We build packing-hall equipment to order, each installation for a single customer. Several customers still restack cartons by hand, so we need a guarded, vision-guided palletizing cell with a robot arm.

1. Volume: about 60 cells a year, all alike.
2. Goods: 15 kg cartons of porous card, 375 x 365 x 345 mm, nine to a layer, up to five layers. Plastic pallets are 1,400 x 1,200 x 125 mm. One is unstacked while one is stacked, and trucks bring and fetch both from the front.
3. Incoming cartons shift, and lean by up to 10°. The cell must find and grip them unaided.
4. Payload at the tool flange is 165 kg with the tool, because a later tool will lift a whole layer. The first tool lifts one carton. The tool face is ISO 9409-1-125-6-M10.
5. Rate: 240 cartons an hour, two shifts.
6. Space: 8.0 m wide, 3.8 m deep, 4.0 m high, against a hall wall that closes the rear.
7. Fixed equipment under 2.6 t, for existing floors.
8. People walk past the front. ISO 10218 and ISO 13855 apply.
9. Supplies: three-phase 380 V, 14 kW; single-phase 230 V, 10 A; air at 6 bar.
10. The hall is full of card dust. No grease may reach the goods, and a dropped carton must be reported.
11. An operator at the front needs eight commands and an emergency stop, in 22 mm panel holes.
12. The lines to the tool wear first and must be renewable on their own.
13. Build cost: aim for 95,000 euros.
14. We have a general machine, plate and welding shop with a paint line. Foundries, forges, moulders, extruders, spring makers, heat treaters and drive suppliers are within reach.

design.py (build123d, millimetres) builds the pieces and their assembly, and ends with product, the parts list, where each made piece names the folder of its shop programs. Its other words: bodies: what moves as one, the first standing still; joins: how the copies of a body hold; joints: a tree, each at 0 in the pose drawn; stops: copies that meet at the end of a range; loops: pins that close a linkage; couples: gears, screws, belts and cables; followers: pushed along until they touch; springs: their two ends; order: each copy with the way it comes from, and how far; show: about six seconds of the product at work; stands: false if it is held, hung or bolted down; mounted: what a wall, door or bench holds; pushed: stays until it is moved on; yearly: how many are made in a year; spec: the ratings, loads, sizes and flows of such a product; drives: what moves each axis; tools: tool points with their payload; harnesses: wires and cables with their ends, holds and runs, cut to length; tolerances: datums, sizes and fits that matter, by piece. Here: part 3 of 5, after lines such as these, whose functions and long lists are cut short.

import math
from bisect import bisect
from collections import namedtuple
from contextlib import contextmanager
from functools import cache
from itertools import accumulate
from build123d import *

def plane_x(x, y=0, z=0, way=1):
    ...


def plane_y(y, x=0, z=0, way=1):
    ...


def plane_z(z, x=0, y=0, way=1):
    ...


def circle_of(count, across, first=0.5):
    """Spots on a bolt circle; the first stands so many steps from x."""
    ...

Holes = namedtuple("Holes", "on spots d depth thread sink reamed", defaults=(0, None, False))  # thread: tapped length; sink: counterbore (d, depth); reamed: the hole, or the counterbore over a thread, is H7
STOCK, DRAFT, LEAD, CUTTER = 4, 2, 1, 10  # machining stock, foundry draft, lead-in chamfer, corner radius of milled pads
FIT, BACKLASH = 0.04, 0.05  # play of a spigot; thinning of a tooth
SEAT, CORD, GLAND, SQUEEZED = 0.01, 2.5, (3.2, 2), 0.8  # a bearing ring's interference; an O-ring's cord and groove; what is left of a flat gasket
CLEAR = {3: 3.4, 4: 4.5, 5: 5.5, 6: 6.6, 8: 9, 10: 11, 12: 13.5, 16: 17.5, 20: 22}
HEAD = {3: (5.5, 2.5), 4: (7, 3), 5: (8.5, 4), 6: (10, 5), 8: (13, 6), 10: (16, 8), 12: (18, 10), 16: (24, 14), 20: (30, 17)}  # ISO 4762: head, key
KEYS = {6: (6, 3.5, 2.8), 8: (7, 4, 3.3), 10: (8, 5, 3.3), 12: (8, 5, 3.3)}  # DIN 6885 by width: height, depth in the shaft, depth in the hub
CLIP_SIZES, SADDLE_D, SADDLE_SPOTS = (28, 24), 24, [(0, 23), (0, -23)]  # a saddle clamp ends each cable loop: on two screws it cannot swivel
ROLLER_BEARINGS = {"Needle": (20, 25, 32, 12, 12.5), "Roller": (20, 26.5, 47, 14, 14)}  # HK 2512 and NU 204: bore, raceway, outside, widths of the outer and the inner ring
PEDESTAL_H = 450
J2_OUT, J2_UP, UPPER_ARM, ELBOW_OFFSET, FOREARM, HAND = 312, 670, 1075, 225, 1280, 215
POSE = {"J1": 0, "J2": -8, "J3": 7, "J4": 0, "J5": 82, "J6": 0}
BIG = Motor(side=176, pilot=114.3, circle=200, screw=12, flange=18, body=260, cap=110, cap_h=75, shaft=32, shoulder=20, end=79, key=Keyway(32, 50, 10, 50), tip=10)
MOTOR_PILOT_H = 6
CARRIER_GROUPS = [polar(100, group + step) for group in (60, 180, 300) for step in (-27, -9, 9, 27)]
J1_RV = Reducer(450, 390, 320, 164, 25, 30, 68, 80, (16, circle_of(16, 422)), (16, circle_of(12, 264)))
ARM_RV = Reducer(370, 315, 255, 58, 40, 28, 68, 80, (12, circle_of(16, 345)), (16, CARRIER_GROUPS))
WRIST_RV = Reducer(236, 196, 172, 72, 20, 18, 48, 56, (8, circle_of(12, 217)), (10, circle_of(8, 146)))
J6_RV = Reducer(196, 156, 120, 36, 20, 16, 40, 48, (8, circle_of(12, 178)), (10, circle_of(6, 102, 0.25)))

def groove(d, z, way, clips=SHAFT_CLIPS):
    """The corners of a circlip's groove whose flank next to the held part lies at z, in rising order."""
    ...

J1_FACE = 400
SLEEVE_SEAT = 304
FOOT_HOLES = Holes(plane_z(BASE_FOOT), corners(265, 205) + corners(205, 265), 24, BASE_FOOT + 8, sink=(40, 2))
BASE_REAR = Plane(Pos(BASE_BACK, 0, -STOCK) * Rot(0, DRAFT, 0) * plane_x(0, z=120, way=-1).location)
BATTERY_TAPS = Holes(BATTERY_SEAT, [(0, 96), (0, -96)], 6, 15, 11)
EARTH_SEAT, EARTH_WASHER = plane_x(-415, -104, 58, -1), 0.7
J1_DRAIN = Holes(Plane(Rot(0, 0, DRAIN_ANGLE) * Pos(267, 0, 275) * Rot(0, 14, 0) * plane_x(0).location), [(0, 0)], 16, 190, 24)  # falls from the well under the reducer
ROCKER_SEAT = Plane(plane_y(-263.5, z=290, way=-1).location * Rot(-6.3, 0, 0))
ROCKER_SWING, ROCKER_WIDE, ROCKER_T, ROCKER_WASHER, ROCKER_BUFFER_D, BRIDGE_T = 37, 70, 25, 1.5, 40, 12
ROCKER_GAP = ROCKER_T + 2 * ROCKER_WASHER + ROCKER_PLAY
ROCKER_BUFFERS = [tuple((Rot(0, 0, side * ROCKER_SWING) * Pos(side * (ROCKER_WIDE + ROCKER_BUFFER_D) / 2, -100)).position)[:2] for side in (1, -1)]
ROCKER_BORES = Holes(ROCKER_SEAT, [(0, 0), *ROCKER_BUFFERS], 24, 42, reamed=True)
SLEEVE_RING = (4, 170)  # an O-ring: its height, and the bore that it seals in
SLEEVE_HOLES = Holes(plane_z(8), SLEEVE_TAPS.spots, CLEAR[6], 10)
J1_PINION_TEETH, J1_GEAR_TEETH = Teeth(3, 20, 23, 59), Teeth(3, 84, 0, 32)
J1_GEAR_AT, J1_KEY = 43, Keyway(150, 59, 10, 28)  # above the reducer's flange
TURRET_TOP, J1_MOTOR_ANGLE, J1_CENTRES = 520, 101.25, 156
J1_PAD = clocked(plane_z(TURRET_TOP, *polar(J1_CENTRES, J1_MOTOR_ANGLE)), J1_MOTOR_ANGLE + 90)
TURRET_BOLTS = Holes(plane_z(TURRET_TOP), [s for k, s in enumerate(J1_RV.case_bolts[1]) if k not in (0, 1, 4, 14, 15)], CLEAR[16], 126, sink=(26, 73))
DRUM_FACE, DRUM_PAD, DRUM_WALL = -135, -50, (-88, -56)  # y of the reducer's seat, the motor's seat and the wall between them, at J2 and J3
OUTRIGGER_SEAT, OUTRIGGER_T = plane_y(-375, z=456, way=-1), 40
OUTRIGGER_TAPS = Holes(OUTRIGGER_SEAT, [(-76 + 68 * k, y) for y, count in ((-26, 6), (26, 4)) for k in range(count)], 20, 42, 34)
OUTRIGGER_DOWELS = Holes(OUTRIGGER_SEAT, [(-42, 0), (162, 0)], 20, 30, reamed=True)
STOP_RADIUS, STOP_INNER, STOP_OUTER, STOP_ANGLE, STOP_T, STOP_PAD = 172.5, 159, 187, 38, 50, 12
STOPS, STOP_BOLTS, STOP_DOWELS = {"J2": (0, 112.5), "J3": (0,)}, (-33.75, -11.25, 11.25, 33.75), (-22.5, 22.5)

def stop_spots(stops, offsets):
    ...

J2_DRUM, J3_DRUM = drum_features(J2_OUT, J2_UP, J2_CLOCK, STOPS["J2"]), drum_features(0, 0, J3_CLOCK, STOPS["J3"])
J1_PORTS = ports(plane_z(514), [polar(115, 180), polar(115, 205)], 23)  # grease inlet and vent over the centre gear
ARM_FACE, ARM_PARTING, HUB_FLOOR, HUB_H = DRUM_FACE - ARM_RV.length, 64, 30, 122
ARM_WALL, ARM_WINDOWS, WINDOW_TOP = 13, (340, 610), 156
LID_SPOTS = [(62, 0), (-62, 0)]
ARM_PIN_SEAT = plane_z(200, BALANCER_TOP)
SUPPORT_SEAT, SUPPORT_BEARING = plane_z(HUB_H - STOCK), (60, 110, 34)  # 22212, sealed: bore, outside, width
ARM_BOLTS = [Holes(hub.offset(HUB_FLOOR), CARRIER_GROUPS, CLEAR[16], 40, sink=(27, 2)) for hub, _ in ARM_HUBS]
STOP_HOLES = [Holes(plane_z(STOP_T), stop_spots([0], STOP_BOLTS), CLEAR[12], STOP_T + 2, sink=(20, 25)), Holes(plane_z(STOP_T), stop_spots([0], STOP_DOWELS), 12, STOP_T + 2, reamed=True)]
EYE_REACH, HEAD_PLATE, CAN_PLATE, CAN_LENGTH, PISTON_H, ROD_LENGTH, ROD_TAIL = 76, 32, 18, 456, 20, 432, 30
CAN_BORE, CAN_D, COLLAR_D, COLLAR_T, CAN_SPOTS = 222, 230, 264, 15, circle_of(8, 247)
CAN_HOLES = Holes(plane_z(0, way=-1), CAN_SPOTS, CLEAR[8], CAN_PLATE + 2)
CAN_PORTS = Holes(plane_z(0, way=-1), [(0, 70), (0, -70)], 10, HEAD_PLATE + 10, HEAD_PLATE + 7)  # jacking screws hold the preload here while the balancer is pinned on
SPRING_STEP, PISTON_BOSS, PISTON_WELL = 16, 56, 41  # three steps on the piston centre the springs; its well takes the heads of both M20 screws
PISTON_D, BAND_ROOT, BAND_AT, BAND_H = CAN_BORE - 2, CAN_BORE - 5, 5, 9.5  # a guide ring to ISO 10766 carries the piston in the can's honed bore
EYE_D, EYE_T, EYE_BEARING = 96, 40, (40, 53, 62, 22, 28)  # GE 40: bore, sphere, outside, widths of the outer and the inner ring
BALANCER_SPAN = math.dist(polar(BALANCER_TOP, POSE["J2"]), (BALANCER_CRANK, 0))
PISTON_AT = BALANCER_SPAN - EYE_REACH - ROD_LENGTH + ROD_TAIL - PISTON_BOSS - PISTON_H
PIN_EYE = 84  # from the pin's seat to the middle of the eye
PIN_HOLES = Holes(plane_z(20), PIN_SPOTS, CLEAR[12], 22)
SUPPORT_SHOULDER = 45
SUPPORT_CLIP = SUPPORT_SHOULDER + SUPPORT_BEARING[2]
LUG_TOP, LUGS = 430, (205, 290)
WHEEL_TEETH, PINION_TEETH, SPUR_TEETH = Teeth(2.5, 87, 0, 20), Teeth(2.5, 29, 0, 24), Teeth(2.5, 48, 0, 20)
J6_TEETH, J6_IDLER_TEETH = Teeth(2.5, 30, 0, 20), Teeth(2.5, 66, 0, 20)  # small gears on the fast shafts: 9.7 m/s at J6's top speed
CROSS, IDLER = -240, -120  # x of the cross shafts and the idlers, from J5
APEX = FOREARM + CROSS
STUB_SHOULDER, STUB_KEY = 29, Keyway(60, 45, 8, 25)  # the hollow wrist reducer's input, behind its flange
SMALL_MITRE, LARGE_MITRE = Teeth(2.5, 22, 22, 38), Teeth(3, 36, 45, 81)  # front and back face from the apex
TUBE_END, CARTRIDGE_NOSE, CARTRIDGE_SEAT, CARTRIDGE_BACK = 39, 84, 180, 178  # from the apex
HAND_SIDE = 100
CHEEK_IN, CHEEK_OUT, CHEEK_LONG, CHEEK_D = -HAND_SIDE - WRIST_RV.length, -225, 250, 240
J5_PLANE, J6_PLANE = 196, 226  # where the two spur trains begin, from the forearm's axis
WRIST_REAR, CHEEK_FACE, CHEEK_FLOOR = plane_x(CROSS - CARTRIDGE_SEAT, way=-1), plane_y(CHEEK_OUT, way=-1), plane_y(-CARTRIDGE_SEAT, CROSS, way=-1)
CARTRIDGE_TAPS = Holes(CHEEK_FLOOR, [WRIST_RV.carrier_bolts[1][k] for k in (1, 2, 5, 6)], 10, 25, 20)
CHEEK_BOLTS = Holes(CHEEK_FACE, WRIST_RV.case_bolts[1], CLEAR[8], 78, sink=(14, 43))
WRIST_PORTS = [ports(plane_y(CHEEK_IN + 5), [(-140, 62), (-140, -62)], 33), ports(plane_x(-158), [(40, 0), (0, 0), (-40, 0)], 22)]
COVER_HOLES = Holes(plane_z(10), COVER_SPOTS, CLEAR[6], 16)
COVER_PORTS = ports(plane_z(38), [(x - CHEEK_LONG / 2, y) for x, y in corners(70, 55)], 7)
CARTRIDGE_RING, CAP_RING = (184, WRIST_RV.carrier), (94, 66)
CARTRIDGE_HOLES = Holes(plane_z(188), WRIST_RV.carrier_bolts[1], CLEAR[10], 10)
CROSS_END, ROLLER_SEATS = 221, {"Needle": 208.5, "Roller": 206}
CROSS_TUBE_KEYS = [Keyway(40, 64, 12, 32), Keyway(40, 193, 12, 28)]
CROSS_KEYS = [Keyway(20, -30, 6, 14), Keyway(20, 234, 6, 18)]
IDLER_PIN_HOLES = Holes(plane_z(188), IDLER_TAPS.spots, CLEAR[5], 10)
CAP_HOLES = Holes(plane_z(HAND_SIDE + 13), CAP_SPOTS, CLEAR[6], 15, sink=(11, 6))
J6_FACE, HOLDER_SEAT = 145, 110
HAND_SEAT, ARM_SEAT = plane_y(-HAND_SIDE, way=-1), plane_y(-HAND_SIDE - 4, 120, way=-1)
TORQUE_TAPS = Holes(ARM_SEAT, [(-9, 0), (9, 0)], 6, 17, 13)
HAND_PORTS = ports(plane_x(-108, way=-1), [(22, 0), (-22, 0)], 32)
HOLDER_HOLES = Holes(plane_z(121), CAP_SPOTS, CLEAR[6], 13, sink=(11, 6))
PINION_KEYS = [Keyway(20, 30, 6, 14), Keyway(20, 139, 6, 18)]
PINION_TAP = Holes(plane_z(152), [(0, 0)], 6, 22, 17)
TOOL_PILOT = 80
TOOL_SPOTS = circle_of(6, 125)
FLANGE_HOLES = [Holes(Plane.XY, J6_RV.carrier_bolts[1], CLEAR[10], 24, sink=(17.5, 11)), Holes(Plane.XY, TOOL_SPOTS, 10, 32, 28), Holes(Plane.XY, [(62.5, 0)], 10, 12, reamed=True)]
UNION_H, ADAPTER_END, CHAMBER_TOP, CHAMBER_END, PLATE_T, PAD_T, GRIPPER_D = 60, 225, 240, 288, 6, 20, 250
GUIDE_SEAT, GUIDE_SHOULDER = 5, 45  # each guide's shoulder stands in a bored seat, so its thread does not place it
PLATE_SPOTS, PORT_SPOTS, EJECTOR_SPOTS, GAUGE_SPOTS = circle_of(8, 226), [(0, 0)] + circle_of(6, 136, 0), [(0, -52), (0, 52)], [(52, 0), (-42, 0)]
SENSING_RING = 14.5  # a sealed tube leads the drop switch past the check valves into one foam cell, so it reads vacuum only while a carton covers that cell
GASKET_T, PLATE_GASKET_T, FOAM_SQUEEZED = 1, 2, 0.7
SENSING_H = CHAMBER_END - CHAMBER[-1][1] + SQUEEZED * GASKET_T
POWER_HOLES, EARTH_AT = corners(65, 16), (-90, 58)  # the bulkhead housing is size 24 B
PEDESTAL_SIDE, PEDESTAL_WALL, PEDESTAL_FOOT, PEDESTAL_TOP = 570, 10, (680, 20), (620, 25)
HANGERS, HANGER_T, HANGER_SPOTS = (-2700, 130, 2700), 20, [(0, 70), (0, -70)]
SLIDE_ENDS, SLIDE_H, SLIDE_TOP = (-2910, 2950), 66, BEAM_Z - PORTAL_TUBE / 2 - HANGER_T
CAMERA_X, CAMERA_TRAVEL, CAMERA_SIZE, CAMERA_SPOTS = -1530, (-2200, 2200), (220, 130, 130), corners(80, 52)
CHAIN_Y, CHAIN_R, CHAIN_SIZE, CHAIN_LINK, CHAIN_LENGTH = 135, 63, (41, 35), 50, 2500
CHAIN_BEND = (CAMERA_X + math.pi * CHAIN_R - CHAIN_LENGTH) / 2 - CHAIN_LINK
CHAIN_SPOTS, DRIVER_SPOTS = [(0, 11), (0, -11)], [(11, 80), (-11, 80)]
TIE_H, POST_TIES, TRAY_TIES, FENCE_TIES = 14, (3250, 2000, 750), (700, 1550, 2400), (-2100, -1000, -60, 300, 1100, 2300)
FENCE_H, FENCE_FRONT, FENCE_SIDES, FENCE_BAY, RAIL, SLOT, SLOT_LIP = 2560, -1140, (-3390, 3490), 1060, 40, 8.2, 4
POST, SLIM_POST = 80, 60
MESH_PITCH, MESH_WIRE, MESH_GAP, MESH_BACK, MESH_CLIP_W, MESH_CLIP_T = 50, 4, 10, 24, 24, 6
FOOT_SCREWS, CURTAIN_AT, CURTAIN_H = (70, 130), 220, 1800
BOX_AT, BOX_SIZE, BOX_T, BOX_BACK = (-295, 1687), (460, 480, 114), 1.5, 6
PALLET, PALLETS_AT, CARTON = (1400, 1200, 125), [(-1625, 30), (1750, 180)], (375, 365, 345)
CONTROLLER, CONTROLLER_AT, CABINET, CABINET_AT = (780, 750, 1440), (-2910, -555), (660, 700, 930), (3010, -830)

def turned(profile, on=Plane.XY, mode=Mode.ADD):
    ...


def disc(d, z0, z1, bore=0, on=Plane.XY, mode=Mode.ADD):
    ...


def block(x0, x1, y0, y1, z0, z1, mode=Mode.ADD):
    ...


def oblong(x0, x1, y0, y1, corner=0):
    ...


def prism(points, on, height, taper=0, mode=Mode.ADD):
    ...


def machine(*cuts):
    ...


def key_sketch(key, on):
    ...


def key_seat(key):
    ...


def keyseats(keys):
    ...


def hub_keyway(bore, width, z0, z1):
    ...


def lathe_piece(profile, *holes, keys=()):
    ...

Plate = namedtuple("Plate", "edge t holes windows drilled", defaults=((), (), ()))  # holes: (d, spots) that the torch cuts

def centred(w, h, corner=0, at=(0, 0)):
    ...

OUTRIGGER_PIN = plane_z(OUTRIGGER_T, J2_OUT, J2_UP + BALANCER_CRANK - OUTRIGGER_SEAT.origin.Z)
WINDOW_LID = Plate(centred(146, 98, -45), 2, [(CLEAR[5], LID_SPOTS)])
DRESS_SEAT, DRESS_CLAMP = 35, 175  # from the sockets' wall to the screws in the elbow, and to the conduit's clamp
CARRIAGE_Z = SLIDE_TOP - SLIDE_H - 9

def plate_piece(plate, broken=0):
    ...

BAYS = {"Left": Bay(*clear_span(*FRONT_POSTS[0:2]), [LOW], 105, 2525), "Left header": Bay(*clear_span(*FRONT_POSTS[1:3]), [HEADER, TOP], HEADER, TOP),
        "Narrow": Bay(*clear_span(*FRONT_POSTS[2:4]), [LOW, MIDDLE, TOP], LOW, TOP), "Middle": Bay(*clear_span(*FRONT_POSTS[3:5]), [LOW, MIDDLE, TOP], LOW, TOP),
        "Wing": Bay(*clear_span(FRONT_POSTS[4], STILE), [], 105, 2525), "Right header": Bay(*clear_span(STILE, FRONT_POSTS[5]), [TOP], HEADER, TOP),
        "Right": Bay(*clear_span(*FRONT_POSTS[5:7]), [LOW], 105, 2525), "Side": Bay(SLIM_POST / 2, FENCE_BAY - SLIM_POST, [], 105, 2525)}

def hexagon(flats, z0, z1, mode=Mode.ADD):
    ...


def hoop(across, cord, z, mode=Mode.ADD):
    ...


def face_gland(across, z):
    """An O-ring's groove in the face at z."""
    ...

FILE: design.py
def make_support_bearing(part):
    """The two rows of rollers and the seals are drawn as one with the outer ring, and the inner ring's raceways as cones"""
    bore, d, wide = SUPPORT_BEARING
    seat, play = (d, FIT) if part == "outer" else (bore, 0)
    return lathe_piece([(seat, 0, LEAD), (seat, wide, LEAD), (bore + 10 + play, wide), (bore + 18 + play, wide / 2), (bore + 10 + play, 0)])


def make_dowel(d, length):
    """Ground to s6, so that it is tight in every H7 hole."""
    return lathe_piece([(0, 0), (d + 0.04, 0, LEAD), (d + 0.04, length, LEAD), (0, length)])


def make_clip_nut():
    with BuildPart() as nut:
        hexagon(10, 0, 5.2)
        disc(6, 0, 5.2, mode=Mode.SUBTRACT)
    return nut.part


def make_guide_ring():
    with BuildPart() as ring:
        disc(CAN_BORE - 0.1, 0, BAND_H, BAND_ROOT)
        block(-CAN_BORE, 0, -2, 2, 0, BAND_H, Mode.SUBTRACT)
    return ring.part


def make_drain_plug():
    with BuildPart() as plug:
        turned([(0, -10), (J1_DRAIN.d, -10, 0.5), (J1_DRAIN.d, 0, 0.5), (0, 0)])
        hexagon(8, -5, 0, Mode.SUBTRACT)
    return plug.part


def make_guide_screw():
    with BuildPart() as screw:
        turned([(0, -13), (8, -13, 0.5), (8, 0), (9.98, 0, 0.3), (9.98, GUIDE_SHOULDER), (16, GUIDE_SHOULDER), (16, GUIDE_SHOULDER + 7, 0.6), (0, GUIDE_SHOULDER + 7)])
        hexagon(5, GUIDE_SHOULDER + 3, GUIDE_SHOULDER + 7, Mode.SUBTRACT)
    return screw.part


def clip_eye(d):
    return Vector(0, d / 2 + 12, d / 2 + 2)


def make_p_clip(d):
    with BuildPart() as clip:
        block(-10, 10, -8, clip_eye(d).Y, 0, 2.4)
        disc(d + 3.6, -10, 10, on=plane_x(*clip_eye(d)))
        disc(d, -10, 10, on=plane_x(*clip_eye(d)), mode=Mode.SUBTRACT)
        disc(CLEAR[6], 0, 2.4, mode=Mode.SUBTRACT)
    return clip.part


def make_saddle_clamp():
    eye = plane_x(0, z=SADDLE_D / 2 + 2)
    with BuildPart() as clamp:
        prism(centred(20, 2 * SADDLE_SPOTS[0][1] + 16, -3), Plane.XY, 2.4)
        disc(SADDLE_D + 3.6, -10, 10, on=eye)
        disc(SADDLE_D, -10, 10, on=eye, mode=Mode.SUBTRACT)
        machine(Holes(plane_z(2.4), SADDLE_SPOTS, CLEAR[6], 4))
    return clamp.part

def make_standoff(size, length):
    with BuildPart() as standoff:
        hexagon(HEAD[size][0], 0, length)
        disc(size, -6, 0)
        disc(size, length - min(2.5 * size, length - 1), length, mode=Mode.SUBTRACT)
    return standoff.part


def tee_bar(length, z=0):
    """A nut's body for slot 8; its shoulders bear on the slot's lips at z."""
    prism([(-7.5, 0), (-7.5, -4.5), (-5, -7), (5, -7), (7.5, -4.5), (7.5, 0), (3.9, 0), (3.9, 3), (-3.9, 3), (-3.9, 0)], plane_y(length / 2, z=z, way=-1), length)


def make_slot_nut():
    with BuildPart() as nut:
        tee_bar(84)
        machine(SLOT_NUT_TAPS)
    return nut.part


def make_slot_angle():
    """One leg lies in the rail's slot and one in the post's, under z = 0; a set screw in each bears on the slot's floor"""
    under = SLOT_LIP - RAIL / 2
    with BuildPart() as angle:
        block(under, under + 4.5, -7.5, 7.5, 0, 30)
        block(under, under + 4.5, -3.9, 3.9, -SLOT_LIP, 0)
        block(-50, under + 4.5, -7.5, 7.5, -SLOT_LIP - 4.5, -SLOT_LIP)
        for mouth in (plane_x(-RAIL / 2, z=18), plane_z(0, -36, way=-1)):
            turned([(3, 1), (6, 1), (6, 12, 0.5), (0, 12), (0, 4), (3, 4)], mouth)
    return angle.part


# ---- Servo motors: z = 0 is the flange, the shaft points along +z
def motor_bearings(motor):
    """The ball circle, the ball, and where the two rows lie."""
    return motor.shaft + 12, 9, (-10, 9 - motor.body)


def motor_seal(motor):
    """Bore, outside and width of the lip seal in the pilot, which keeps the gears' grease from the windings and the brake"""
    return motor.shaft + 8, motor.shaft + 23, MOTOR_PILOT_H


def make_motor_case(motor):
    half, (across, ball, rows) = motor.side / 2, motor_bearings(motor)
    with BuildPart() as case:
        prism(centred(motor.side, motor.side, 12), Plane.XY, -motor.flange)
        prism(centred(motor.side, motor.side, 0.3 * motor.side), Plane.XY, -motor.body)
        turned([(0, 0), (motor.pilot - FIT, 0), (motor.pilot - FIT, MOTOR_PILOT_H, LEAD), (0, MOTOR_PILOT_H)])
        if motor is BIG:
            block(half, half + 38, -35, 35, -258, -189)
        else:
            block(half, half + 34, -27, 27, -216, -180)
        disc(motor.side - 22, -24, 18 - motor.body, mode=Mode.SUBTRACT)
        disc(across + 4, -motor.body, 0, mode=Mode.SUBTRACT)
        disc(motor_seal(motor)[1], 0, MOTOR_PILOT_H, mode=Mode.SUBTRACT)
        face_gland(motor.pilot + 10, 0)
        for z in rows:
            hoop(across, ball, z, Mode.SUBTRACT)
        machine(Holes(Plane.XY, circle_of(4, motor.circle), CLEAR[motor.screw], motor.flange + 1))
    return case.part


def make_motor_stator(motor):
    bore = motor.side / 2 + 2
    with BuildPart() as stator:
        turned([(bore, -28), (motor.side - 30, -28, 4), (motor.side - 30, -44), (motor.side - 22, -44), (motor.side - 22, 86 - motor.body), (motor.side - 30, 86 - motor.body), (motor.side - 30, 70 - motor.body, 4), (bore, 70 - motor.body)])
    return stator.part


def motor_tip(motor):
    return Holes(plane_z(motor.end), [(0, 0)], motor.tip, 26, 22)


def make_motor_rotor(motor):
    across, ball, rows = motor_bearings(motor)
    with BuildPart() as rotor:
        turned([(0, -motor.body - 20), (12, -motor.body - 20), (12, -motor.body), (across - 4, -motor.body), (across - 4, motor.shoulder), (motor.shaft, motor.shoulder), (motor.shaft, motor.end - 0.3, LEAD), (0, motor.end - 0.3)])
        disc(motor.side / 2, 86 - motor.body, -44)
        disc(motor.side - 50, 50 - motor.body, 56 - motor.body)  # brake disc
        for z in rows:
            hoop(across, ball, z, Mode.SUBTRACT)
        extrude(key_sketch(motor.key, key_seat(motor.key)), KEYS[motor.key.width][0])
        machine(motor_tip(motor))
    return rotor.part


def make_motor_brake(motor):
    with BuildPart() as brake:
        disc(motor.side - 22, 18 - motor.body, 64 - motor.body, motor.shaft + 20)
        disc(motor.side - 46, 49.7 - motor.body, 56.3 - motor.body, mode=Mode.SUBTRACT)
    return brake.part


def make_motor_encoder(motor):
    with BuildPart() as encoder:
        turned([(0, -motor.body - motor.cap_h), (motor.cap - 8, -motor.body - motor.cap_h, -10), (motor.cap, -motor.body), (50, -motor.body), (50, -motor.body - 2), (13, -motor.body - 2), (13, -motor.body - 22), (0, -motor.body - 22)])
    return encoder.part


# ---- Cycloidal reducers: z = 0 is the seat of the case's flange, the output faces +z. Hollow ones are bolted from the input side.
CARRIER_RING = 9  # how much smaller than a hollow carrier the O-ring in its face is
DRAW_SEAT = {10: 45, 6: 18}  # where the head of the input gear's draw screw bears, by its size


def reducer_holes(rv):
    """The holes of the case and of the carrier."""
    (case, case_spots), (carrier, carrier_spots) = rv.case_bolts, rv.carrier_bolts
    if rv in (J1_RV, WRIST_RV):
        return (Holes(plane_z(0, way=-1), case_spots, case, rv.flange_h + 2, rv.flange_h),
                Holes(plane_z(2 - rv.sunk, way=-1), carrier_spots, CLEAR[carrier], rv.sunk + rv.length, sink=(HEAD[carrier][0] + 1.5, carrier + 1)))
    return Holes(plane_z(rv.flange_h), case_spots, CLEAR[case], rv.flange_h + 1), Holes(plane_z(rv.length), carrier_spots, carrier, 2 * carrier + 4, 2 * carrier)


def main_bearings(rv):
    return rv.carrier + 1, (rv.pilot - rv.carrier) / 4, (12 - rv.sunk, rv.case_h - 20)


def input_bearings(rv):
    return rv.core - 1, 7, (0, rv.length - 14) if rv in (J1_RV, WRIST_RV) else ()


def make_reducer_case(rv):
    (across, ball, rows), pilot = main_bearings(rv), rv.pilot - FIT
    with BuildPart() as case:
        turned([(across + 1, -rv.sunk), (pilot, -rv.sunk, LEAD), (pilot, -7.6), (pilot - 4, -7.6), (pilot - 4, -4.4), (pilot, -4.4), (pilot, 0), (rv.flange, 0, 1), (rv.flange, rv.flange_h, 1), (pilot, rv.flange_h),
                (pilot, rv.case_h, 1), (rv.carrier + 14, rv.case_h), (rv.carrier + 14, rv.case_h - 8), (across + 1, rv.case_h - 8)])
        for z in rows:
            hoop(across, ball, z, Mode.SUBTRACT)
        machine(reducer_holes(rv)[0])
        if rv is ARM_RV:
            machine(J2_DRUM["dowels"]._replace(on=plane_z(rv.flange_h), depth=rv.flange_h + 1))
    return case.part


def make_reducer_carrier(rv):
    across, ball, rows = main_bearings(rv)
    with BuildPart() as carrier:
        turned([(0, 2 - rv.sunk), (rv.carrier, 2 - rv.sunk), (rv.carrier, rv.case_h), (rv.carrier - FIT, rv.case_h), (rv.carrier - FIT, rv.length, LEAD), (0, rv.length)])
        disc(rv.core, -rv.sunk, rv.length if rv in (J1_RV, WRIST_RV) else rv.length - 16, mode=Mode.SUBTRACT)
        for z in rows:
            hoop(across, ball, z, Mode.SUBTRACT)
        for z in input_bearings(rv)[2]:
            hoop(*input_bearings(rv)[:2], z, Mode.SUBTRACT)
        if rv in (J1_RV, WRIST_RV):
            face_gland(rv.carrier - CARRIER_RING, rv.length)
        if rv is J1_RV:  # the grease passes down through the carrier to the drain
            disc(226, rv.length - 3, rv.length, mode=Mode.SUBTRACT)
            machine(Holes(plane_z(rv.length), circle_of(3, 204), 16, rv.length + rv.sunk))
        machine(reducer_holes(rv)[1])
    return carrier.part


def make_hollow_input(rv, bore, shoulder, wide, key):
    """The input sleeve, z toward its keyed stub."""
    end = shoulder + wide + (15.5 if rv is J1_RV else 5)
    with BuildPart() as sleeve:
        turned([(bore - 1, 2 - rv.length), (rv.core - 2, 2 - rv.length), (rv.core - 2, shoulder), (key.shaft, shoulder), *groove(key.shaft, shoulder + wide, 1), (key.shaft, end, 0.5), (bore, end), (bore, end - 15), (bore - 1, end - 15)])
        for z in input_bearings(rv)[2]:
            hoop(*input_bearings(rv)[:2], -z, Mode.SUBTRACT)
        keyseats([key])
    return sleeve.part


def make_plug_in_input(rv, bore, key, mouth, floor, screw):
    """The input gear, which a draw screw holds on the shaft that drives it."""
    end, head = rv.length - 18, HEAD[screw][0] + 1.5
    with BuildPart() as shaft:
        turned([(bore, mouth, LEAD), (rv.core - 2, mouth), (rv.core - 2, end, LEAD), (head, end), (head, DRAW_SEAT[screw]), (CLEAR[screw], DRAW_SEAT[screw]), (CLEAR[screw], floor), (bore, floor)])
        hub_keyway(bore, key, mouth, floor)
    return shaft.part


# ---- Other bought units
EJECTOR_RING = 20.5
SLOT_NUT_TAPS = Holes(plane_z(3), [(0, -30), (0, 30)], 8, 12, 10)
DRIVER_TAPS = Holes(plane_z(8), DRIVER_SPOTS, 6, 10, 8)
STATOR_TAPS = Holes(plane_x(-HAND_SIDE - 4, z=30, way=-1), [(0, -9), (0, 9)], 6, 17, 13)
TORQUE_ARM = Plate(oblong(-17, 145, -18, 18, -4), 4, [(CLEAR[6], [(x + d, 0) for x, _ in TORQUE_TAPS.spots for d in (0, HAND + 30 - ARM_SEAT.origin.X)])])
CAMERA_TAPS = Holes(Plane.XY, CAMERA_SPOTS, 6, 16, 13)


def make_torque_arm():
    return plate_piece(TORQUE_ARM)


def make_union_rotor():
    pin = plane_z(0, *FLANGE_HOLES[2].spots[0])
    with BuildPart() as rotor:
        turned([(0, -6), (TOOL_PILOT - FIT, -6, LEAD), (TOOL_PILOT - FIT, 0), (160, 0), (160, UNION_H), (0, UNION_H)])
        disc(9.98, -8, 0, on=pin)
        for side in (1, -1):  # a diamond pin: the spigot centres, and the pin only clocks
            prism([(0, -6), (3.5 * side, 0), (0, 6), (6 * side, 6), (6 * side, -6)], pin, -8, mode=Mode.SUBTRACT)
        machine(Holes(plane_z(UNION_H), TOOL_SPOTS, CLEAR[10], UNION_H + 1))
    return rotor.part


def make_union_stator():
    with BuildPart() as stator:
        turned([(160.2, 2), (164, 2), (164, -42), (200, -42, 3), (200, UNION_H - 2, 2), (160.2, UNION_H - 2)])
        block(-HAND_SIDE - 4, -90, -44, 44, 8, 52)
        machine(STATOR_TAPS)
    return stator.part


def make_ejector():
    with BuildPart() as ejector:
        prism(centred(44, 124, -4), Plane.XY, 10)
        prism(centred(44, 84, -4), Plane.XY, 62)
        face_gland(EJECTOR_RING, 0)
        machine(Holes(plane_z(10), EJECTOR_SPOTS, CLEAR[5], 11), Holes(plane_z(0, way=-1), [(0, 0)], 12, 20))
    return ejector.part


def make_gauge():
    with BuildPart() as gauge:
        disc(10, -10, 0)
        hexagon(14, 0, 36)
        turned([(0, -10), (40, -10, 2), (40, 14, 1), (36, 14), (36, 12), (0, 12)], plane_x(0, z=52))
    return gauge.part


def make_screw_in(flats, high, thread):
    """A valve or switch with an M10 thread."""
    with BuildPart() as part:
        disc(10, -thread, 0)
        hexagon(flats, 0, high)
        disc(4, -thread, min(high, 12), mode=Mode.SUBTRACT)
    return part.part


def make_sensing_tube():
    with BuildPart() as tube:
        disc(10, -PLATE_T, 0)
        hexagon(22, 0, SENSING_H)
        disc(5, -PLATE_T, SENSING_H, mode=Mode.SUBTRACT)
        face_gland(SENSING_RING, SENSING_H)
    return tube.part


def make_battery_box():
    with BuildPart() as box:
        prism(centred(40, 212, -6), Plane.XY, 4)
        prism(centred(104, 168, -14), Plane.XY, 98, 3)
        fillet(box.edges().group_by(Axis.Z)[-1], 8)
        machine(Holes(plane_z(4), BATTERY_TAPS.spots, CLEAR[6], 5))
    return box.part


def make_power_socket():
    with BuildPart() as socket:
        prism(centred(140, 43, -4), Plane.XY, 4)
        prism(centred(111, 35, -2), plane_z(-16), 44)
        prism(centred(104, 28, -2), plane_z(16), 12, mode=Mode.SUBTRACT)
        machine(Holes(plane_z(4), POWER_HOLES, CLEAR[4], 5))
    return socket.part


def make_panel_part(thread, collar, front, high):
    """A socket, hose union or button for a round panel hole; z = 0 is the panel's face."""
    with BuildPart() as part:
        turned([(0, -16), (thread, -16, 0.5), (thread, 0), (collar, 0), (collar, 5, 1), (min(front, thread), 5), (min(front, thread), high / 2), (front + 0.5, high / 2 + 1), (front + 0.5, high, -high / 6), (0, high)])
    return part.part


def make_panel_nut(thread, contacts=0):
    with BuildPart() as nut:
        hexagon(thread + 5, 0, 5)
        if contacts:
            block(-15, 15, -20, 20, 5, contacts)
        disc(thread, 0, 17, mode=Mode.SUBTRACT)
    return nut.part


def make_slide_rail():
    """A belt-driven linear module with its geared servo; z = 0 is its top."""
    left, right = SLIDE_ENDS
    with BuildPart() as rail:
        prism([(left, 0), (left, -SLIDE_H, 30), (right, -SLIDE_H, 30), (right, 0)], plane_y(35, way=-1), 70)
        for x in HANGERS:
            block(x - 30, x + 30, -85, 85, -10, 0)
            machine(Holes(plane_z(0, x), HANGER_SPOTS, CLEAR[10], 11))
        turned([(0, -42), (110, -42, 4), (110, 42, 4), (80, 42), (80, 260, 6), (0, 260)], plane_y(0, right - 130, -52))
        turned([(0, -39), (80, -39, 3), (80, 39, 3), (0, 39)], plane_y(0, left + 90, -38))  # housing of the belt's return pulley
        for x, side in ((x, side) for x in (left + 160, right - 200) for side in (1, -1)):  # seams of the end blocks
            block(x - 1, x + 1, 33.5 * side, 35 * side, -SLIDE_H, 0, Mode.SUBTRACT)
    return rail.part


def make_slide_carriage():
    with BuildPart() as carriage:
        block(-100, 100, -62, 62, 0, 8)
        block(-20, 20, 62, 92, 0, 8)  # seat of the chain's driver
        for side in (1, -1):
            block(-60, 60, 35.5 * side, 43 * side, 8, 50)
        machine(Holes(plane_z(8), CAMERA_SPOTS, CLEAR[6], 9), DRIVER_TAPS)
    return carriage.part


def make_chain_end():
    """An end link of the energy chain, with its strain relief."""
    wide, high = CHAIN_SIZE
    with BuildPart() as link:
        block(-20, 14, -wide / 2, wide / 2, 0, 4)
        prism([(-CHAIN_LINK, 0), (-14, 0), (-14, high, -6), (-CHAIN_LINK, high)], plane_y(wide / 2, way=-1), wide)
        disc(5.6, -CHAIN_LINK, -14, on=plane_x(0, z=high / 2), mode=Mode.SUBTRACT)
        machine(Holes(plane_z(4), CHAIN_SPOTS, CLEAR[6], 5))
    return link.part


def make_energy_chain():
    """From its fixed end at the origin round to the carriage. The links are drawn as one rigid band with their windows"""
    (wide, high), fixed, moving = CHAIN_SIZE, -CHAIN_LINK, CAMERA_X - CHAIN_LINK
    bend, top = CHAIN_BEND, 2 * CHAIN_R + high
    with BuildPart() as chain:
        for wall, mode in ((0, Mode.ADD), (4, Mode.SUBTRACT)):
            inner, outer = CHAIN_R - high / 2 + wall, CHAIN_R + high / 2 - wall
            prism([(fixed, wall), (fixed, high - wall), (bend - inner, high - wall, 1 - inner), (bend - inner, top - high + wall, 1 - inner), (moving, top - high + wall), (moving, top - wall),
                   (bend - outer, top - wall, 1 - outer), (bend - outer, wall, 1 - outer)], plane_y(wide / 2 - wall, way=-1), wide - 2 * wall, mode=mode)
        for start, z in ((fixed, high / 2), (moving, top - high / 2)):
            with Locations(*((start - (k + 0.5) * CHAIN_LINK, 0, z) for k in range(int((start - bend) / CHAIN_LINK)))):
                Box(CHAIN_LINK - 16, wide - 8, high, mode=Mode.SUBTRACT)
    return chain.part


def make_tie_mount():
    with BuildPart() as mount:
        block(-16, 16, -7, 7, 0, 3)
        block(-8, 8, -5, 5, 3, TIE_H)
        block(-4, 4, -5, 5, 4, TIE_H - 3, Mode.SUBTRACT)
    return mount.part


def make_camera():
    long, wide, high = CAMERA_SIZE
    with BuildPart() as camera:
        block(-long / 2, long / 2, -wide / 2, wide / 2, -high, 0)
        fillet(camera.edges(), 6)
        machine(CAMERA_TAPS, Holes(plane_z(-high, way=-1), [(-70, 0), (0, 0), (70, 0)], 40, 0, sink=(40, 6)))
    return camera.part


def mesh_wires(span):
    count = round((span - MESH_WIRE) / MESH_PITCH)
    return [k * (span - MESH_WIRE) / count for k in range(count + 1)]


def make_mesh(name):
    """Welded wire mesh, its wires drawn square and in one plane"""
    bay = BAYS[name]
    wide, high, t = bay.width - 2 * MESH_GAP, bay.high - bay.low, MESH_WIRE
    xs, ys = mesh_wires(wide), mesh_wires(high)
    edge, cells = [(0, 0), (wide, 0), (wide, high), (0, high)], [(a + t, b, c + t, d) for a, b in zip(xs, xs[1:]) for c, d in zip(ys, ys[1:])]
    if name == "Right":  # cut out round the cabinet's door
        middle = CABINET_AT[0] - bay.start - MESH_GAP
        x0, x1 = max(x for x in xs if x + t < middle - CABINET[0] / 2) + t, min(x for x in xs if x > middle + CABINET[0] / 2)
        y1 = min(y for y in ys if y > CABINET[2] - bay.low)
        edge[1:1] = [(x0, 0), (x0, y1), (x1, y1), (x1, 0)]
        cells = [c for c in cells if not (x0 - 1 < c[0] < x1 and c[2] < y1)]
    with BuildPart() as mesh:
        extrude(Face(Wire.make_polygon(edge), [Wire.make_polygon([p[:2] for p in oblong(*c)][::-1]) for c in cells]), t, dir=(0, 0, 1), clean=False)
    return mesh.part


def make_mesh_clip():
    """Screwed to a post's face at z = 0. Its hook closes round the mesh's edge wire and is open only toward the post, so a panel comes out only with a key."""
    back, top = MESH_BACK + MESH_WIRE, MESH_GAP + MESH_WIRE
    with BuildPart() as clip:
        prism([(-10, 0), (MESH_BACK, 0, 0.5), (MESH_BACK, top), (back, top), (back, 0, 0.5), (back + 1.5, 0), (back + 5, 3.5), (back + 5, top + 5, -3), (MESH_BACK - 6, top + 5, -3), (MESH_BACK - 10, MESH_CLIP_T, -2), (-10, MESH_CLIP_T, -2)],
              plane_y(MESH_CLIP_W / 2, way=-1), MESH_CLIP_W)
        # Its screw and slot nut are drawn in one with it
        disc(6, -SLOT_LIP, 0)
        disc(10, MESH_CLIP_T, MESH_CLIP_T + 6)
        hexagon(5, MESH_CLIP_T + 2, MESH_CLIP_T + 6, Mode.SUBTRACT)
        tee_bar(20, -SLOT_LIP)
    return clip.part


def make_light_curtain():
    with BuildPart() as curtain:
        prism(oblong(-15, 15, 50, 50 + CURTAIN_H, -3), Plane.XY, 36)
        prism(centred(30, 110, -3), Plane.XY, 5)
        machine(Holes(plane_z(5), SLOT_NUT_TAPS.spots, CLEAR[8], 6))
    return curtain.part


def make_controller():
    wide, deep, high = CONTROLLER
    with BuildPart() as cabinet:
        prism(centred(wide - 24, deep - 24), Plane.XY, high - 10)
        for low, top in ((30, 426), (438, 786), (800, high)):
            prism(centred(wide, deep, -10), plane_z(low), top - low)
            prism(oblong(20 - deep / 2, deep / 2 - 20, low + 15, top - 15, -10), plane_x(wide / 2), 18)
        prism(oblong(60, 330, 740, 790, -10), plane_x(wide / 2), 120)  # pendant shelf
        turned([(0, 0), (40, 0), (40, 90), (70, 90), (70, 125, -8), (0, 125)], plane_x(wide / 2, 290, 380))  # main switch
    return cabinet.part


def make_cabinet():
    wide, deep, high = CABINET
    with BuildPart() as cabinet:
        prism(centred(wide - 20, deep - 100, 0, (0, 40)), Plane.XY, 105)
        prism(centred(wide, deep - 26, -6, (0, 13)), plane_z(105), high - 105)
        prism(centred(wide - 20, 10, 0, (0, 24 - deep / 2)), plane_z(115), high - 125)
        prism(centred(wide, 22, -4, (0, 11 - deep / 2)), plane_z(105), high - 105)
    return cabinet.part


def make_pallet():
    long, wide, high = PALLET
    with BuildPart() as pallet:
        prism(centred(long, wide, -15), plane_z(60), high - 60)
        for side in (1, -1):
            prism(centred(180, wide, -10, (side * 560, 0)), Plane.XY, 60)
        for k in range(8):
            block(160 * k - 585, 160 * k - 535, -wide / 2, wide / 2, high - 20, high, Mode.SUBTRACT)
    return pallet.part


def make_carton():
    long, wide, high = CARTON
    with BuildPart() as carton:
        prism(centred(long, wide, 3), Plane.XY, high)
    return carton.part


# ---- The assembly, in the order in which it is built. Each copy is noted with its place, its body and its way in.
PLACES, BODIES, JOINS, STEPS, MOUNTED, SPRINGS, HOLDS, TIE_MOUNTS, NAMED = {}, {"cell": []}, [], [[]], [], [], {}, {}, {}
FLIP = Rot(180, 0, 0)
BASE = Pos(0, 0, PEDESTAL_H) * Rot(0, 0, 180)
SHOULDER = BASE * Pos(J2_OUT, 0, J2_UP) * Rot(0, POSE["J2"], 0)
ARM = SHOULDER * Plane((0, ARM_FACE, 0), (0, 0, 1), (0, -1, 0)).location
ELBOW = SHOULDER * Pos(0, 0, UPPER_ARM) * Rot(0, -POSE["J3"], 0)
TUBE = ELBOW * plane_x(0, 0, ELBOW_OFFSET).location
WRIST = ELBOW * Pos(FOREARM, 0, ELBOW_OFFSET)
TILT = WRIST * Rot(0, POSE["J5"], 0)
TOOL = TILT * plane_x(HAND).location
REAR = BASE * BASE_REAR.offset(SQUEEZED * PLATE_GASKET_T).location
BOX = plane_y(FENCE_FRONT - POST / 2, *BOX_AT, -1).location
CARRIAGE = Pos(CAMERA_X, 0, CARRIAGE_Z)
DRESS = ELBOW * Pos(LUGS[1] - DRESS_SEAT, 0, LUG_TOP) * Rot(0, 0, -90)


def xyz(vector):
    return [round(v, 5) for v in vector]


def point(frame, *at):
    return xyz((frame * Pos(*at)).position)


def way(frame, *along):
    return xyz((frame * Pos(*(along or (0, 0, 1)))).position - frame.position)


def up(frame, z):
    return frame * Pos(0, 0, z)


def copy(piece, place, body):
    PLACES.setdefault(piece, []).append(place)
    BODIES.setdefault(body, []).append(name := f"{piece}-{len(PLACES[piece])}")
    return name


def step(names, frame, travel):
    """The copies come in along the frame's z: from above it if travel is positive."""
    STEPS[-1].append({"put": names, "from": way(frame, 0, 0, math.copysign(1, travel)), "travel": abs(travel)} if STEPS[-1] else {"put": names})
    return names


def detour(names, frame, *moves):
    """The copies leave their place by several straight moves, given in the frame."""
    STEPS[-1].append({"put": names, "path": [way(frame, *move) for move in moves]})
    return names


def put(piece, place, body, travel=200, along=None, **joins):
    """One copy as a step; a keyword names a join and the copies that it is made with."""
    name = step([copy(piece, place, body)], along or place, travel)[0]
    JOINS.extend([name, other, how] for how, others in joins.items() for other in ([others] if isinstance(others, str) else others))
    return name


@contextmanager
def aside(name):
    STEPS.append([])
    yield
    steps = STEPS.pop()
    STEPS[-1].append({"group": name, "steps": steps})


@contextmanager
def group(name, frame, travel):
    with aside(name):
        yield
    step(["@" + name], frame, travel)


def scatter(piece, frame, spots, body, travel):
    return step([copy(piece, frame * Pos(*spot), body) for spot in spots], frame, travel)


def screws(size, length, frame, spots, body):
    return scatter(f"Screw M{size}x{length}", frame, spots, body, length + 120)


def seat_of(frame, holes):
    return up(frame * holes.on.location, -holes.sink[1] if holes.sink else 0)


def bolts(size, length, frame, holes, body):
    return screws(size, length, seat_of(frame, holes), holes.spots, body)


def flange_bolts(size, length, frame, holes, body):
    """Screws behind a flange, each brought in from the side."""
    for x, y in holes.spots:
        detour([copy(f"Screw M{size}x{length}", seat_of(frame, holes) * Pos(x, y), body)], seat_of(frame, holes), (0, 0, length + 20), (2 * x, 2 * y, 0))


def plugs(frame, holes, body):
    scatter("Grease plug", seat_of(frame, holes), holes.spots, body, 30)


def key(frame, keyway, body):
    put(f"Key {keyway.width}x{KEYS[keyway.width][0]}x{keyway.length}", frame * key_seat(keyway).location, body, 12)


def circlip(d, place, body, on, travel=60, kind="Shaft"):
    put(f"{kind} circlip {d}", place, body, travel, snap=on)


def bearing(number, place, travel, housing, shaft, cage=None, sliding=None):
    """housing and shaft are (body, copy); sliding names the ring that is not pressed."""
    outer, _, inner = step([copy(f"Bearing {number} {part}", place, body) for part, body in (("outer", housing[0]), ("balls", cage or housing[0]), ("inner", shaft[0]))], place, travel)
    JOINS.extend([ring, seat, "press"] for part, ring, seat in (("outer", outer, housing[1]), ("inner", inner, shaft[1])) if part != sliding)


def meshed(gear, count, mate, mate_count, mitre=False):
    """The gear's frame, turned so that its teeth lie in the gaps of its mate's."""
    def toward(a, b):
        x, y, _ = (a.inverse() * up(b, 100 * mitre)).position
        return math.degrees(math.atan2(y, x))
    return gear * Rot(0, 0, (toward(gear, mate) - (180 - toward(mate, gear) * mate_count) / count) % (360 / count))


def input_gear(axis, kind, place, body, screw, length):
    NAMED[axis + " input"] = put(f"{kind} input", place, body, 100)
    screws(screw, length, up(place, DRAW_SEAT[screw]), [(0, 0)], body)


def motor(axis, size, place, body, rotor, spin=None, pinion=None, cage=None):
    """A servo with its O-ring and pinion, built aside and screwed to its pad."""
    kind, spin = "Main motor" if size is BIG else "Wrist motor", spin or place
    with group(axis + " motor", place, -420):
        parts = [copy(f"{kind} {part}", place, body) for part in ("case", "stator", "brake", "encoder", "seal")] + [copy(f"{kind} rotor", spin, rotor)]
        step(parts + [copy(f"{kind} bearing", up(place, z), on) for z, on in zip(motor_bearings(size)[2], (cage or body, body))], place, 100)
        put(f"{kind} O-ring", up(place, -1), body, 100)
        if pinion:
            NAMED[axis + " pinion"] = put(*pinion, rotor, 100, place)
            put(f"End washer M{size.tip}", up(spin, size.end), rotor, 30)
            screws(size.tip, 20, up(spin, size.end + 4), [(0, 0)], rotor)
        elif size is BIG:
            input_gear(axis, "Arm reducer", up(spin, DRUM_PAD - DRUM_FACE), rotor, BIG.tip, 70)
    screws(size.screw, 40 if size is BIG else 25, up(place, -size.flange) * FLIP, circle_of(4, size.circle), body)
    NAMED[axis + " motor"], NAMED[axis + " pad"] = [parts[0], parts[-1]], place


def reducer(axis, kind, rv, place, travel, case, carrier, sleeve=None, rollers=None):
    """carrier, and a hollow reducer's input sleeve, are (place, body); rollers, a bearing in that sleeve, is (piece, place)."""
    with group(axis + " reducer", place, travel):
        parts = [copy(f"{kind} carrier", *carrier), copy(f"{kind} case", place, case), copy(f"{kind} seal", up(place, rv.case_h) * FLIP, case)]
        NAMED[axis + " carrier"] = parts[0]
        if sleeve:
            NAMED[axis + " input"] = copy(f"{kind} input", *sleeve)
            parts += [NAMED[axis + " input"], *(copy(f"{kind} input bearing", up(place, z), carrier[1]) for z in input_bearings(rv)[2])]
        step(parts + [copy(f"{kind} bearing", up(place, z), case) for z in main_bearings(rv)[2]], place, 100)
        if rollers:
            put(*rollers, sleeve[1], 60, press=NAMED[axis + " input"])
        put(f"{kind} O-ring", up(place, -6), case, -120)
        if sleeve:
            put(f"{kind} face O-ring", up(place, rv.length - GLAND[1] / 2), carrier[1], 40)


def dowels(piece, frame, holes, body, casting):
    for spot in holes.spots:
        put(piece, frame * holes.on.location * Pos(*spot, -holes.depth), body, press=casting)


def clip(name, d, place, body, sheet=0):
    """On a sheet, the screw takes a nut."""
    HOLDS[name] = {"by": put(f"P-clip {d}", place, body, 15), "at": point(place, *clip_eye(d)), "along": way(place, 1, 0, 0)}
    scatter("Screw M6x14" if sheet else "Screw M6x12", up(place, 2.4), [(0, 0)], body, 30)
    if sheet:
        put("Clip nut", up(place, -sheet) * FLIP, body, 20)


def saddle(name, place, body, sheet=0):
    HOLDS[name] = {"by": put("Saddle clamp", place, body, 15), "at": point(place, 0, 0, SADDLE_D / 2 + 2), "along": way(place, 1, 0, 0)}
    scatter("Screw M6x14" if sheet else "Screw M6x12", up(place, 2.4), SADDLE_SPOTS, body, 30)
    if sheet:
        scatter("Clip nut", up(place, -sheet) * FLIP, SADDLE_SPOTS, body, 20)


def earth_screw(name, seat):
    """Its serrated washer bites through the coat under the cable's lug."""
    put("Earth washer", seat, "cell", 40)
    NAMED[name + " earth"] = put("Earth screw", up(seat, 2), "cell", 40), up(seat, EARTH_WASHER)


def tie_mount(name, plane, on=()):
    """Stuck on a copy, or else on the floor."""
    TIE_MOUNTS[name] = put("Tie mount", plane.location, "cell", 30, glue=on), plane.location
    if not on:
        MOUNTED.append(TIE_MOUNTS[name][0])


def build_base():
    floor = Pos()
    sole = put("Pedestal base", floor, "cell")
    panels = [put("Pedestal panel", Rot(0, 0, 90 * k) * plane_y(PEDESTAL_WALL - PEDESTAL_SIDE / 2, way=-1).location, "cell", weld=sole) for k in range(4)]
    JOINS.extend([a, b, "weld"] for a, b in zip(panels, panels[1:] + panels[:1]))
    put("Pedestal deck", up(floor, PEDESTAL_H - PEDESTAL_TOP[1]), "cell", weld=panels)
    MOUNTED.append(sole)
    put("Base", BASE, "cell")
    bolts(20, 55, BASE, FOOT_HOLES, "cell")
    rocker = BASE * ROCKER_SEAT.location
    with group("stop rocker", rocker, 60):
        put("Rocker bridge", up(rocker, ROCKER_GAP), "cell")
        for spot in ROCKER_BORES.spots:
            put("Rocker pin", rocker * Pos(*spot), "cell", 100, press="Base-1")
        put("Rocker washer", up(rocker, ROCKER_GAP - ROCKER_WASHER), "cell", -80)
        put("Stop rocker", up(rocker, (ROCKER_GAP - ROCKER_T) / 2), "rocker", -80)
        put("Rocker washer", rocker, "cell", -80)
        scatter("Rocker buffer", rocker, ROCKER_BUFFERS, "cell", -80)
    put("Drain plug", up(BASE * J1_DRAIN.on.location, -7), "cell", 30)
    with group("cable sleeve", BASE, 200):
        put("Cable sleeve", up(BASE, SLEEVE_SEAT), "cell")
        put("Sleeve O-ring", up(BASE, SLEEVE_SEAT + SLEEVE_RING[0]), "cell", -20)
    bolts(6, 18, up(BASE, SLEEVE_SEAT), SLEEVE_HOLES, "cell")


def build_turret():
    gear, pad = up(BASE, J1_FACE), BASE * J1_PAD.location
    reducer("J1", "J1 reducer", J1_RV, gear * FLIP, -300, "turret", (gear * FLIP, "cell"), (gear, "J1 gear"))
    bolts(16, 110, gear * FLIP, reducer_holes(J1_RV)[1], "cell")
    key(gear, J1_KEY, "J1 gear")
    put("J1 centre gear", up(gear, J1_GEAR_AT), "J1 gear")
    circlip(150, up(gear, J1_GEAR_AT + J1_GEAR_TEETH.z1), "J1 gear", NAMED["J1 input"], 100)
    put("Turret", BASE, "turret", 300)
    plugs(BASE, J1_PORTS, "turret")
    bolts(16, 75, BASE, TURRET_BOLTS, "turret")
    put("Sleeve seal", up(BASE, TURRET_TOP) * FLIP, "turret", -60, press="Turret-1")
    spin = meshed(pad, J1_PINION_TEETH.count, gear, J1_GEAR_TEETH.count) * FLIP
    motor("J1", BIG, pad * FLIP * Rot(0, 0, 90), "turret", "J1 rotor", spin, ("J1 pinion", up(spin, BIG.shoulder)))
    build_drum("J2", BASE, J2_DRUM, "turret", up(ARM, -ARM_RV.length), "Turret-1")


def build_drum(axis, frame, drum, body, carrier, casting):
    """The reducer, stop blocks and motor of J2 or J3."""
    seat, pad = frame * drum["seat"].on.location, frame * drum["pad"].on.location * FLIP
    reducer(axis, "Arm reducer", ARM_RV, seat, 300, body, (carrier, "upper arm"))
    flange, taken = up(seat, ARM_RV.flange_h), stop_spots(STOPS[axis], STOP_BOLTS)
    screws(12, 50, flange, [s for s in ARM_RV.case_bolts[1] if min(math.dist(s, t) for t in taken) > 1], body)
    for angle in STOPS[axis]:
        stop = put("Stop block", flange * Rot(0, 0, angle), body)
        for side in (1, -1):
            put("Stop pad", up(flange * Rot(0, 0, angle + side * STOP_ANGLE) * plane_y(0).location, min(side, 0) * STOP_PAD), body, 100, flange, glue=stop)
    dowels("Stop dowel", frame, drum["dowels"], body, casting)
    screws(12, 75, seat_of(flange, STOP_HOLES[0]), taken, body)
    plugs(frame, drum["ports"], body)
    motor(axis, BIG, pad, body, axis + " rotor")


def build_upper_arm():
    with group("upper arm", ARM, 400):
        put("Upper arm", ARM, "upper arm")
        for x in ARM_WINDOWS:
            put("Window lid", ARM * Pos(x, 0, WINDOW_TOP), "upper arm")
            screws(5, 10, ARM * Pos(x, 0, WINDOW_TOP + WINDOW_LID.t), LID_SPOTS, "upper arm")
    bolts(16, 55, ARM, ARM_BOLTS[0], "upper arm")


def build_balancer():
    rigger, hub = BASE * OUTRIGGER_SEAT.location, ARM * SUPPORT_SEAT.location
    support = put("Support pin", hub, "upper arm")
    bolts(12, 40, hub, PIN_HOLES, "upper arm")
    _, inner = step([copy(f"Support bearing {part}", up(hub, SUPPORT_SHOULDER), body) for part, body in (("outer", "turret"), ("inner", "upper arm"))], hub, 60)
    JOINS.append([inner, support, "press"])
    circlip(60, up(hub, SUPPORT_CLIP), "upper arm", support)
    put("Outrigger", rigger, "turret")
    dowels("Outrigger dowel", BASE, OUTRIGGER_DOWELS, "turret", "Turret-1")
    screws(20, 70, up(rigger, OUTRIGGER_T), OUTRIGGER_TAPS.spots, "turret")
    seats = {"upper arm": ARM * ARM_PIN_SEAT.location, "turret": rigger * OUTRIGGER_PIN.location}
    pins = {}
    for body, seat in seats.items():
        pins[body] = put("Balancer pin", seat, body)
        bolts(12, 40, seat, PIN_HOLES, body)
    top, bottom = (up(seat, PIN_EYE).position for seat in seats.values())
    frame = NAMED["balancer"] = Plane(top, way(ARM), bottom - top).location
    can, gland = up(frame, EYE_REACH + HEAD_PLATE), up(frame, EYE_REACH + HEAD_PLATE + CAN_LENGTH + CAN_PLATE) * FLIP

    def eye(place, body, pinned_to, travel):
        with group(body + " eye", frame, travel):
            housing = put("Balancer eye", place * Plane((-EYE_T / 2, 0, 0), (0, 0, 1), (1, 0, 0)).location, body)
            middle = up(seats[pinned_to], PIN_EYE)
            outer, _ = step([copy("Eye bearing outer", middle, body), copy("Eye bearing inner", middle, pinned_to)], middle, 60)
            JOINS.append([outer, housing, "press"])

    with group("balancer", ARM, 250):
        tube = put("Balancer can", can, "can")
        put("Balancer head", up(frame, EYE_REACH), "can", -40, weld=tube)
        put("Balancer collar", up(can, CAN_LENGTH - COLLAR_T), "can", 40, weld=tube)
        eye(frame, "can", "upper arm", -40)
        scatter("Screw M20x65", up(can, 3), [(0, 0)], "can", CAN_LENGTH + 60)
        with group("piston", frame, 500):
            put("Balancer rod", up(frame, PISTON_AT + PISTON_H + PISTON_BOSS), "rod")
            put("Guide ring", up(frame, PISTON_AT + BAND_AT), "rod", -30, snap=put("Balancer piston", up(frame, PISTON_AT), "rod", -60))
            screws(20, 60, up(frame, PISTON_AT + PISTON_WELL) * FLIP, [(0, 0)], "rod")
        for k, piece in enumerate(("Balancer spring", "Inner spring", "Core spring")):
            z = PISTON_AT + PISTON_H + k * SPRING_STEP
            spring = put(piece, up(frame, z), "can", 500)
            SPRINGS.append({"copy": spring, "from": ["rod", point(frame, 0, 0, z)], "to": ["can", point(gland, 0, 0, CAN_PLATE + 3)]})
        with group("gland", frame, 120):  # closed in a press
            put("Rod bush", gland, "can", -40, press=put("Balancer gland", gland, "can"))
        bolts(8, 30, gland, CAN_HOLES, "can")
        eye(up(frame, BALANCER_SPAN) * FLIP, "rod", "turret", 80)
    plugs(up(frame, EYE_REACH), CAN_PORTS, "can")
    for body, seat in seats.items():
        circlip(40, up(seat, PIN_EYE + 14), body, pins[body])


# Frames of the wrist's shafts, each turned so that its gear is in mesh; z points away from the mitre gears' apex.
J5_DRIVE = J6_DRIVE = up(TUBE, APEX) * FLIP

J5_CROSS = meshed(WRIST * plane_y(0, CROSS, way=-1).location, LARGE_MITRE.count, J5_DRIVE, LARGE_MITRE.count, True)
J6_CROSS = meshed(WRIST * plane_y(0, CROSS).location, SMALL_MITRE.count, J6_DRIVE, SMALL_MITRE.count, True)
J5_IDLER = meshed(WRIST * plane_y(0, IDLER, way=-1).location, SPUR_TEETH.count, J5_CROSS, SPUR_TEETH.count)
J6_IDLER = meshed(WRIST * plane_y(0, IDLER, way=-1).location, J6_IDLER_TEETH.count, J6_CROSS * FLIP, J6_TEETH.count)
J5_INPUT = meshed(WRIST * plane_y(0, way=-1).location, SPUR_TEETH.count, J5_IDLER, SPUR_TEETH.count)
J6_PIVOT = meshed(WRIST * plane_y(0, way=-1).location, J6_TEETH.count, J6_IDLER, J6_IDLER_TEETH.count)
J6_INPUT = meshed(TILT * plane_x(0).location, SMALL_MITRE.count, J6_PIVOT * FLIP, SMALL_MITRE.count, True)


def mitre(piece, teeth, apex, keyway, body, shaft):
    """A shimmed mitre gear on the end of its shaft."""
    put(f"Shim {keyway.shaft}", up(apex, teeth.z1), body, -80)
    key(apex, keyway, body)
    NAMED[body + " mitre"] = put(piece, apex, body, -80)
    circlip(keyway.shaft, up(apex, teeth.z0) * FLIP, body, shaft)


def build_hand():
    axis, seat = TILT * plane_x(0).location, WRIST * plane_y(CHEEK_IN).location
    with group("hand", seat, 350):
        put("Tilting housing", TILT, "hand")
        with group("J6 pinion", axis, 200):
            holder, shaft = put("Pinion holder", axis, "hand"), put("J6 pinion shaft", J6_INPUT, "J6 input")
            for z in (TUBE_END + 12, TUBE_END):
                bearing("6004", up(axis, z), -80, ("hand", holder), ("J6 input", shaft))
            mitre("Small mitre gear", SMALL_MITRE, J6_INPUT, PINION_KEYS[0], "J6 input", shaft)
            key(J6_INPUT, PINION_KEYS[1], "J6 input")
        bolts(6, 16, axis, HOLDER_HOLES, "hand")
        input_gear("J6", "J6 reducer", up(J6_INPUT, J6_FACE), "J6 input", PINION_TAP.d, 25)
        reducer("J6", "J6 reducer", J6_RV, up(axis, J6_FACE), 150, "hand", (up(axis, J6_FACE), "flange"))
        bolts(8, 35, up(axis, J6_FACE), reducer_holes(J6_RV)[0], "hand")
        put("Tool flange", TOOL, "flange")
        bolts(10, 25, TOOL, FLANGE_HOLES[0], "flange")
        carrier = TILT * plane_y(CHEEK_IN).location
        reducer("J5", "Wrist reducer", WRIST_RV, seat, -150, "wrist", (carrier, "hand"), (up(J5_INPUT, -CHEEK_IN), "J5 input"), ("Roller bearing", up(J5_INPUT, ROLLER_SEATS["Roller"])))
        bolts(10, 80, carrier, reducer_holes(WRIST_RV)[1], "hand")
        key(up(J5_INPUT, -CHEEK_IN), STUB_KEY, "J5 input")
        plugs(TILT, HAND_PORTS, "hand")
    bolts(8, 40, WRIST, CHEEK_BOLTS, "wrist")


def cartridge(apex, square, body, shaft):
    """Two bearings and their spacer in a cartridge, slid on a tube from the apex's side."""
    housing = ("wrist", f"Bearing cartridge-{len(PLACES.get('Bearing cartridge', [])) + 1}")
    bearing("6008", up(apex, CARTRIDGE_BACK - 15), -200, housing, (body, shaft))
    put("Bearing spacer", up(apex, CARTRIDGE_NOSE + 15), body, -200)
    put("Bearing cartridge", square, "wrist", -220)
    bearing("6008", up(apex, CARTRIDGE_NOSE), -100, housing, (body, shaft))
    mitre("Large mitre gear", LARGE_MITRE, apex, CROSS_TUBE_KEYS[0], body, shaft)


def j6_cross_shaft(piece, apex, body, cap, kind, cage=None):
    """A J6 shaft across the wrist: mitre gear and bearing cap on the near side, spur gear on the far side. cap is (body, frame)."""
    far, housing = apex * FLIP, (cap[0], f"Bearing cap-{len(PLACES.get('Bearing cap', [])) + 1}")
    with group(body, apex, 400):
        shaft = put(piece, far, body)
        put(f"{kind} inner ring", up(far, ROLLER_SEATS[kind]), body, 80, press=shaft)
        key(far, CROSS_KEYS[0], body)
        NAMED[body + " mitre"] = put("Small mitre gear", apex, body, 80)
        put("Shim 20", up(apex, SMALL_MITRE.z1), body, 60)
        for z in (TUBE_END, TUBE_END + 12):
            bearing("6004", up(apex, z), 60, housing, (body, shaft), cage)
        circlip(20, up(apex, TUBE_END + 24), body, shaft)
        put("Bearing cap", cap[1], cap[0], 80)
        put("Cap O-ring", up(cap[1], CAP_RING[0]), cap[0], -400)
    bolts(6, 20, cap[1], CAP_HOLES, cap[0])
    for z in range(round(ROLLER_SEATS[kind] + ROLLER_BEARINGS[kind][4]), CROSS_END + 1):
        put("Shim 20", up(far, z), body, 60)
    key(far, CROSS_KEYS[1], body)
    NAMED[body + " gear"] = put("J6 gear", up(far, J6_PLANE + 20) * FLIP, body, -60)
    circlip(20, up(far, J6_PLANE + 20), body, shaft)


def idler(piece, body, place, pin, cage=None):
    with group(body, place, 100):
        gear = put(piece, place, body)
        bearing("6204", up(place, 2), 60, (body, gear), ("wrist", pin), cage)
        circlip(47, up(place, 16), body, gear, kind="Bore")


def build_wrist():
    put("Wrist body", WRIST, "wrist")
    middle = WRIST * plane_y(0, IDLER, way=-1).location
    pin = put("Idler pin", middle, "wrist")
    bolts(5, 20, middle, IDLER_PIN_HOLES, "wrist")
    for holes in WRIST_PORTS:
        plugs(WRIST, holes, "wrist")
    build_hand()
    with group("drive shafts", J5_DRIVE, 300):
        tube = put("J5 shaft", TUBE, "J5 shaft")
        cartridge(J5_DRIVE, J5_DRIVE, "J5 shaft", tube)
        put("Cartridge O-ring", up(J5_DRIVE, CARTRIDGE_RING[0]), "wrist", -200)
        shaft = put("J6 shaft", TUBE, "J6 shaft", 900)
        bearing("6804", up(J6_DRIVE, TUBE_END), -60, ("J5 shaft", tube), ("J6 shaft", shaft), "J6 shaft cage", "inner")
        mitre("Small mitre gear", SMALL_MITRE, J6_DRIVE, PINION_KEYS[0], "J6 shaft", shaft)
    across = WRIST * plane_y(0, CROSS, way=-1).location
    with group("J5 cross", across, 260):
        tube = put("J5 cross tube", J5_CROSS, "J5 cross")
        put("Needle bearing", up(J5_CROSS, ROLLER_SEATS["Needle"]), "J5 cross", 60, press=tube)
        key(J5_CROSS, CROSS_TUBE_KEYS[1], "J5 cross")
        cartridge(J5_CROSS, across, "J5 cross", tube)
    screws(10, 25, across * CARTRIDGE_HOLES.on.location, CARTRIDGE_TAPS.spots, "wrist")
    for piece, frame, body, on in (("J5 cross gear", J5_CROSS, "J5 cross", tube), ("J5 input gear", J5_INPUT, "J5 input", NAMED["J5 input"])):
        put(piece, up(frame, J5_PLANE + 20) * FLIP, body, -100)
        circlip(40 if on == tube else 60, up(frame, J5_PLANE + 20), body, on)
    idler("Idler gear", "J5 idler", up(J5_IDLER, J5_PLANE), pin)
    put("Idler spacer", up(J5_IDLER, J5_PLANE + 16), "wrist", 60)
    j6_cross_shaft("J6 cross shaft", J6_CROSS, "J6 cross", ("wrist", across * FLIP), "Needle", "J6 cross cage")
    j6_cross_shaft("J6 pivot shaft", J6_PIVOT * FLIP, "J6 pivot", ("hand", TILT * plane_y(0).location), "Roller")
    idler("J6 idler gear", "J6 idler", up(J6_IDLER, J6_PLANE), pin, "J6 idler cage")
    circlip(20, up(J6_IDLER, J6_PLANE + 16), "wrist", pin)
    cover = up(WRIST * CHEEK_FACE.location, SQUEEZED * GASKET_T)
    put("Cheek gasket", WRIST * CHEEK_FACE.location, "wrist")
    put("Cheek cover", cover, "wrist")
    bolts(6, 25, cover, COVER_HOLES, "wrist")
    plugs(cover, COVER_PORTS, "wrist")
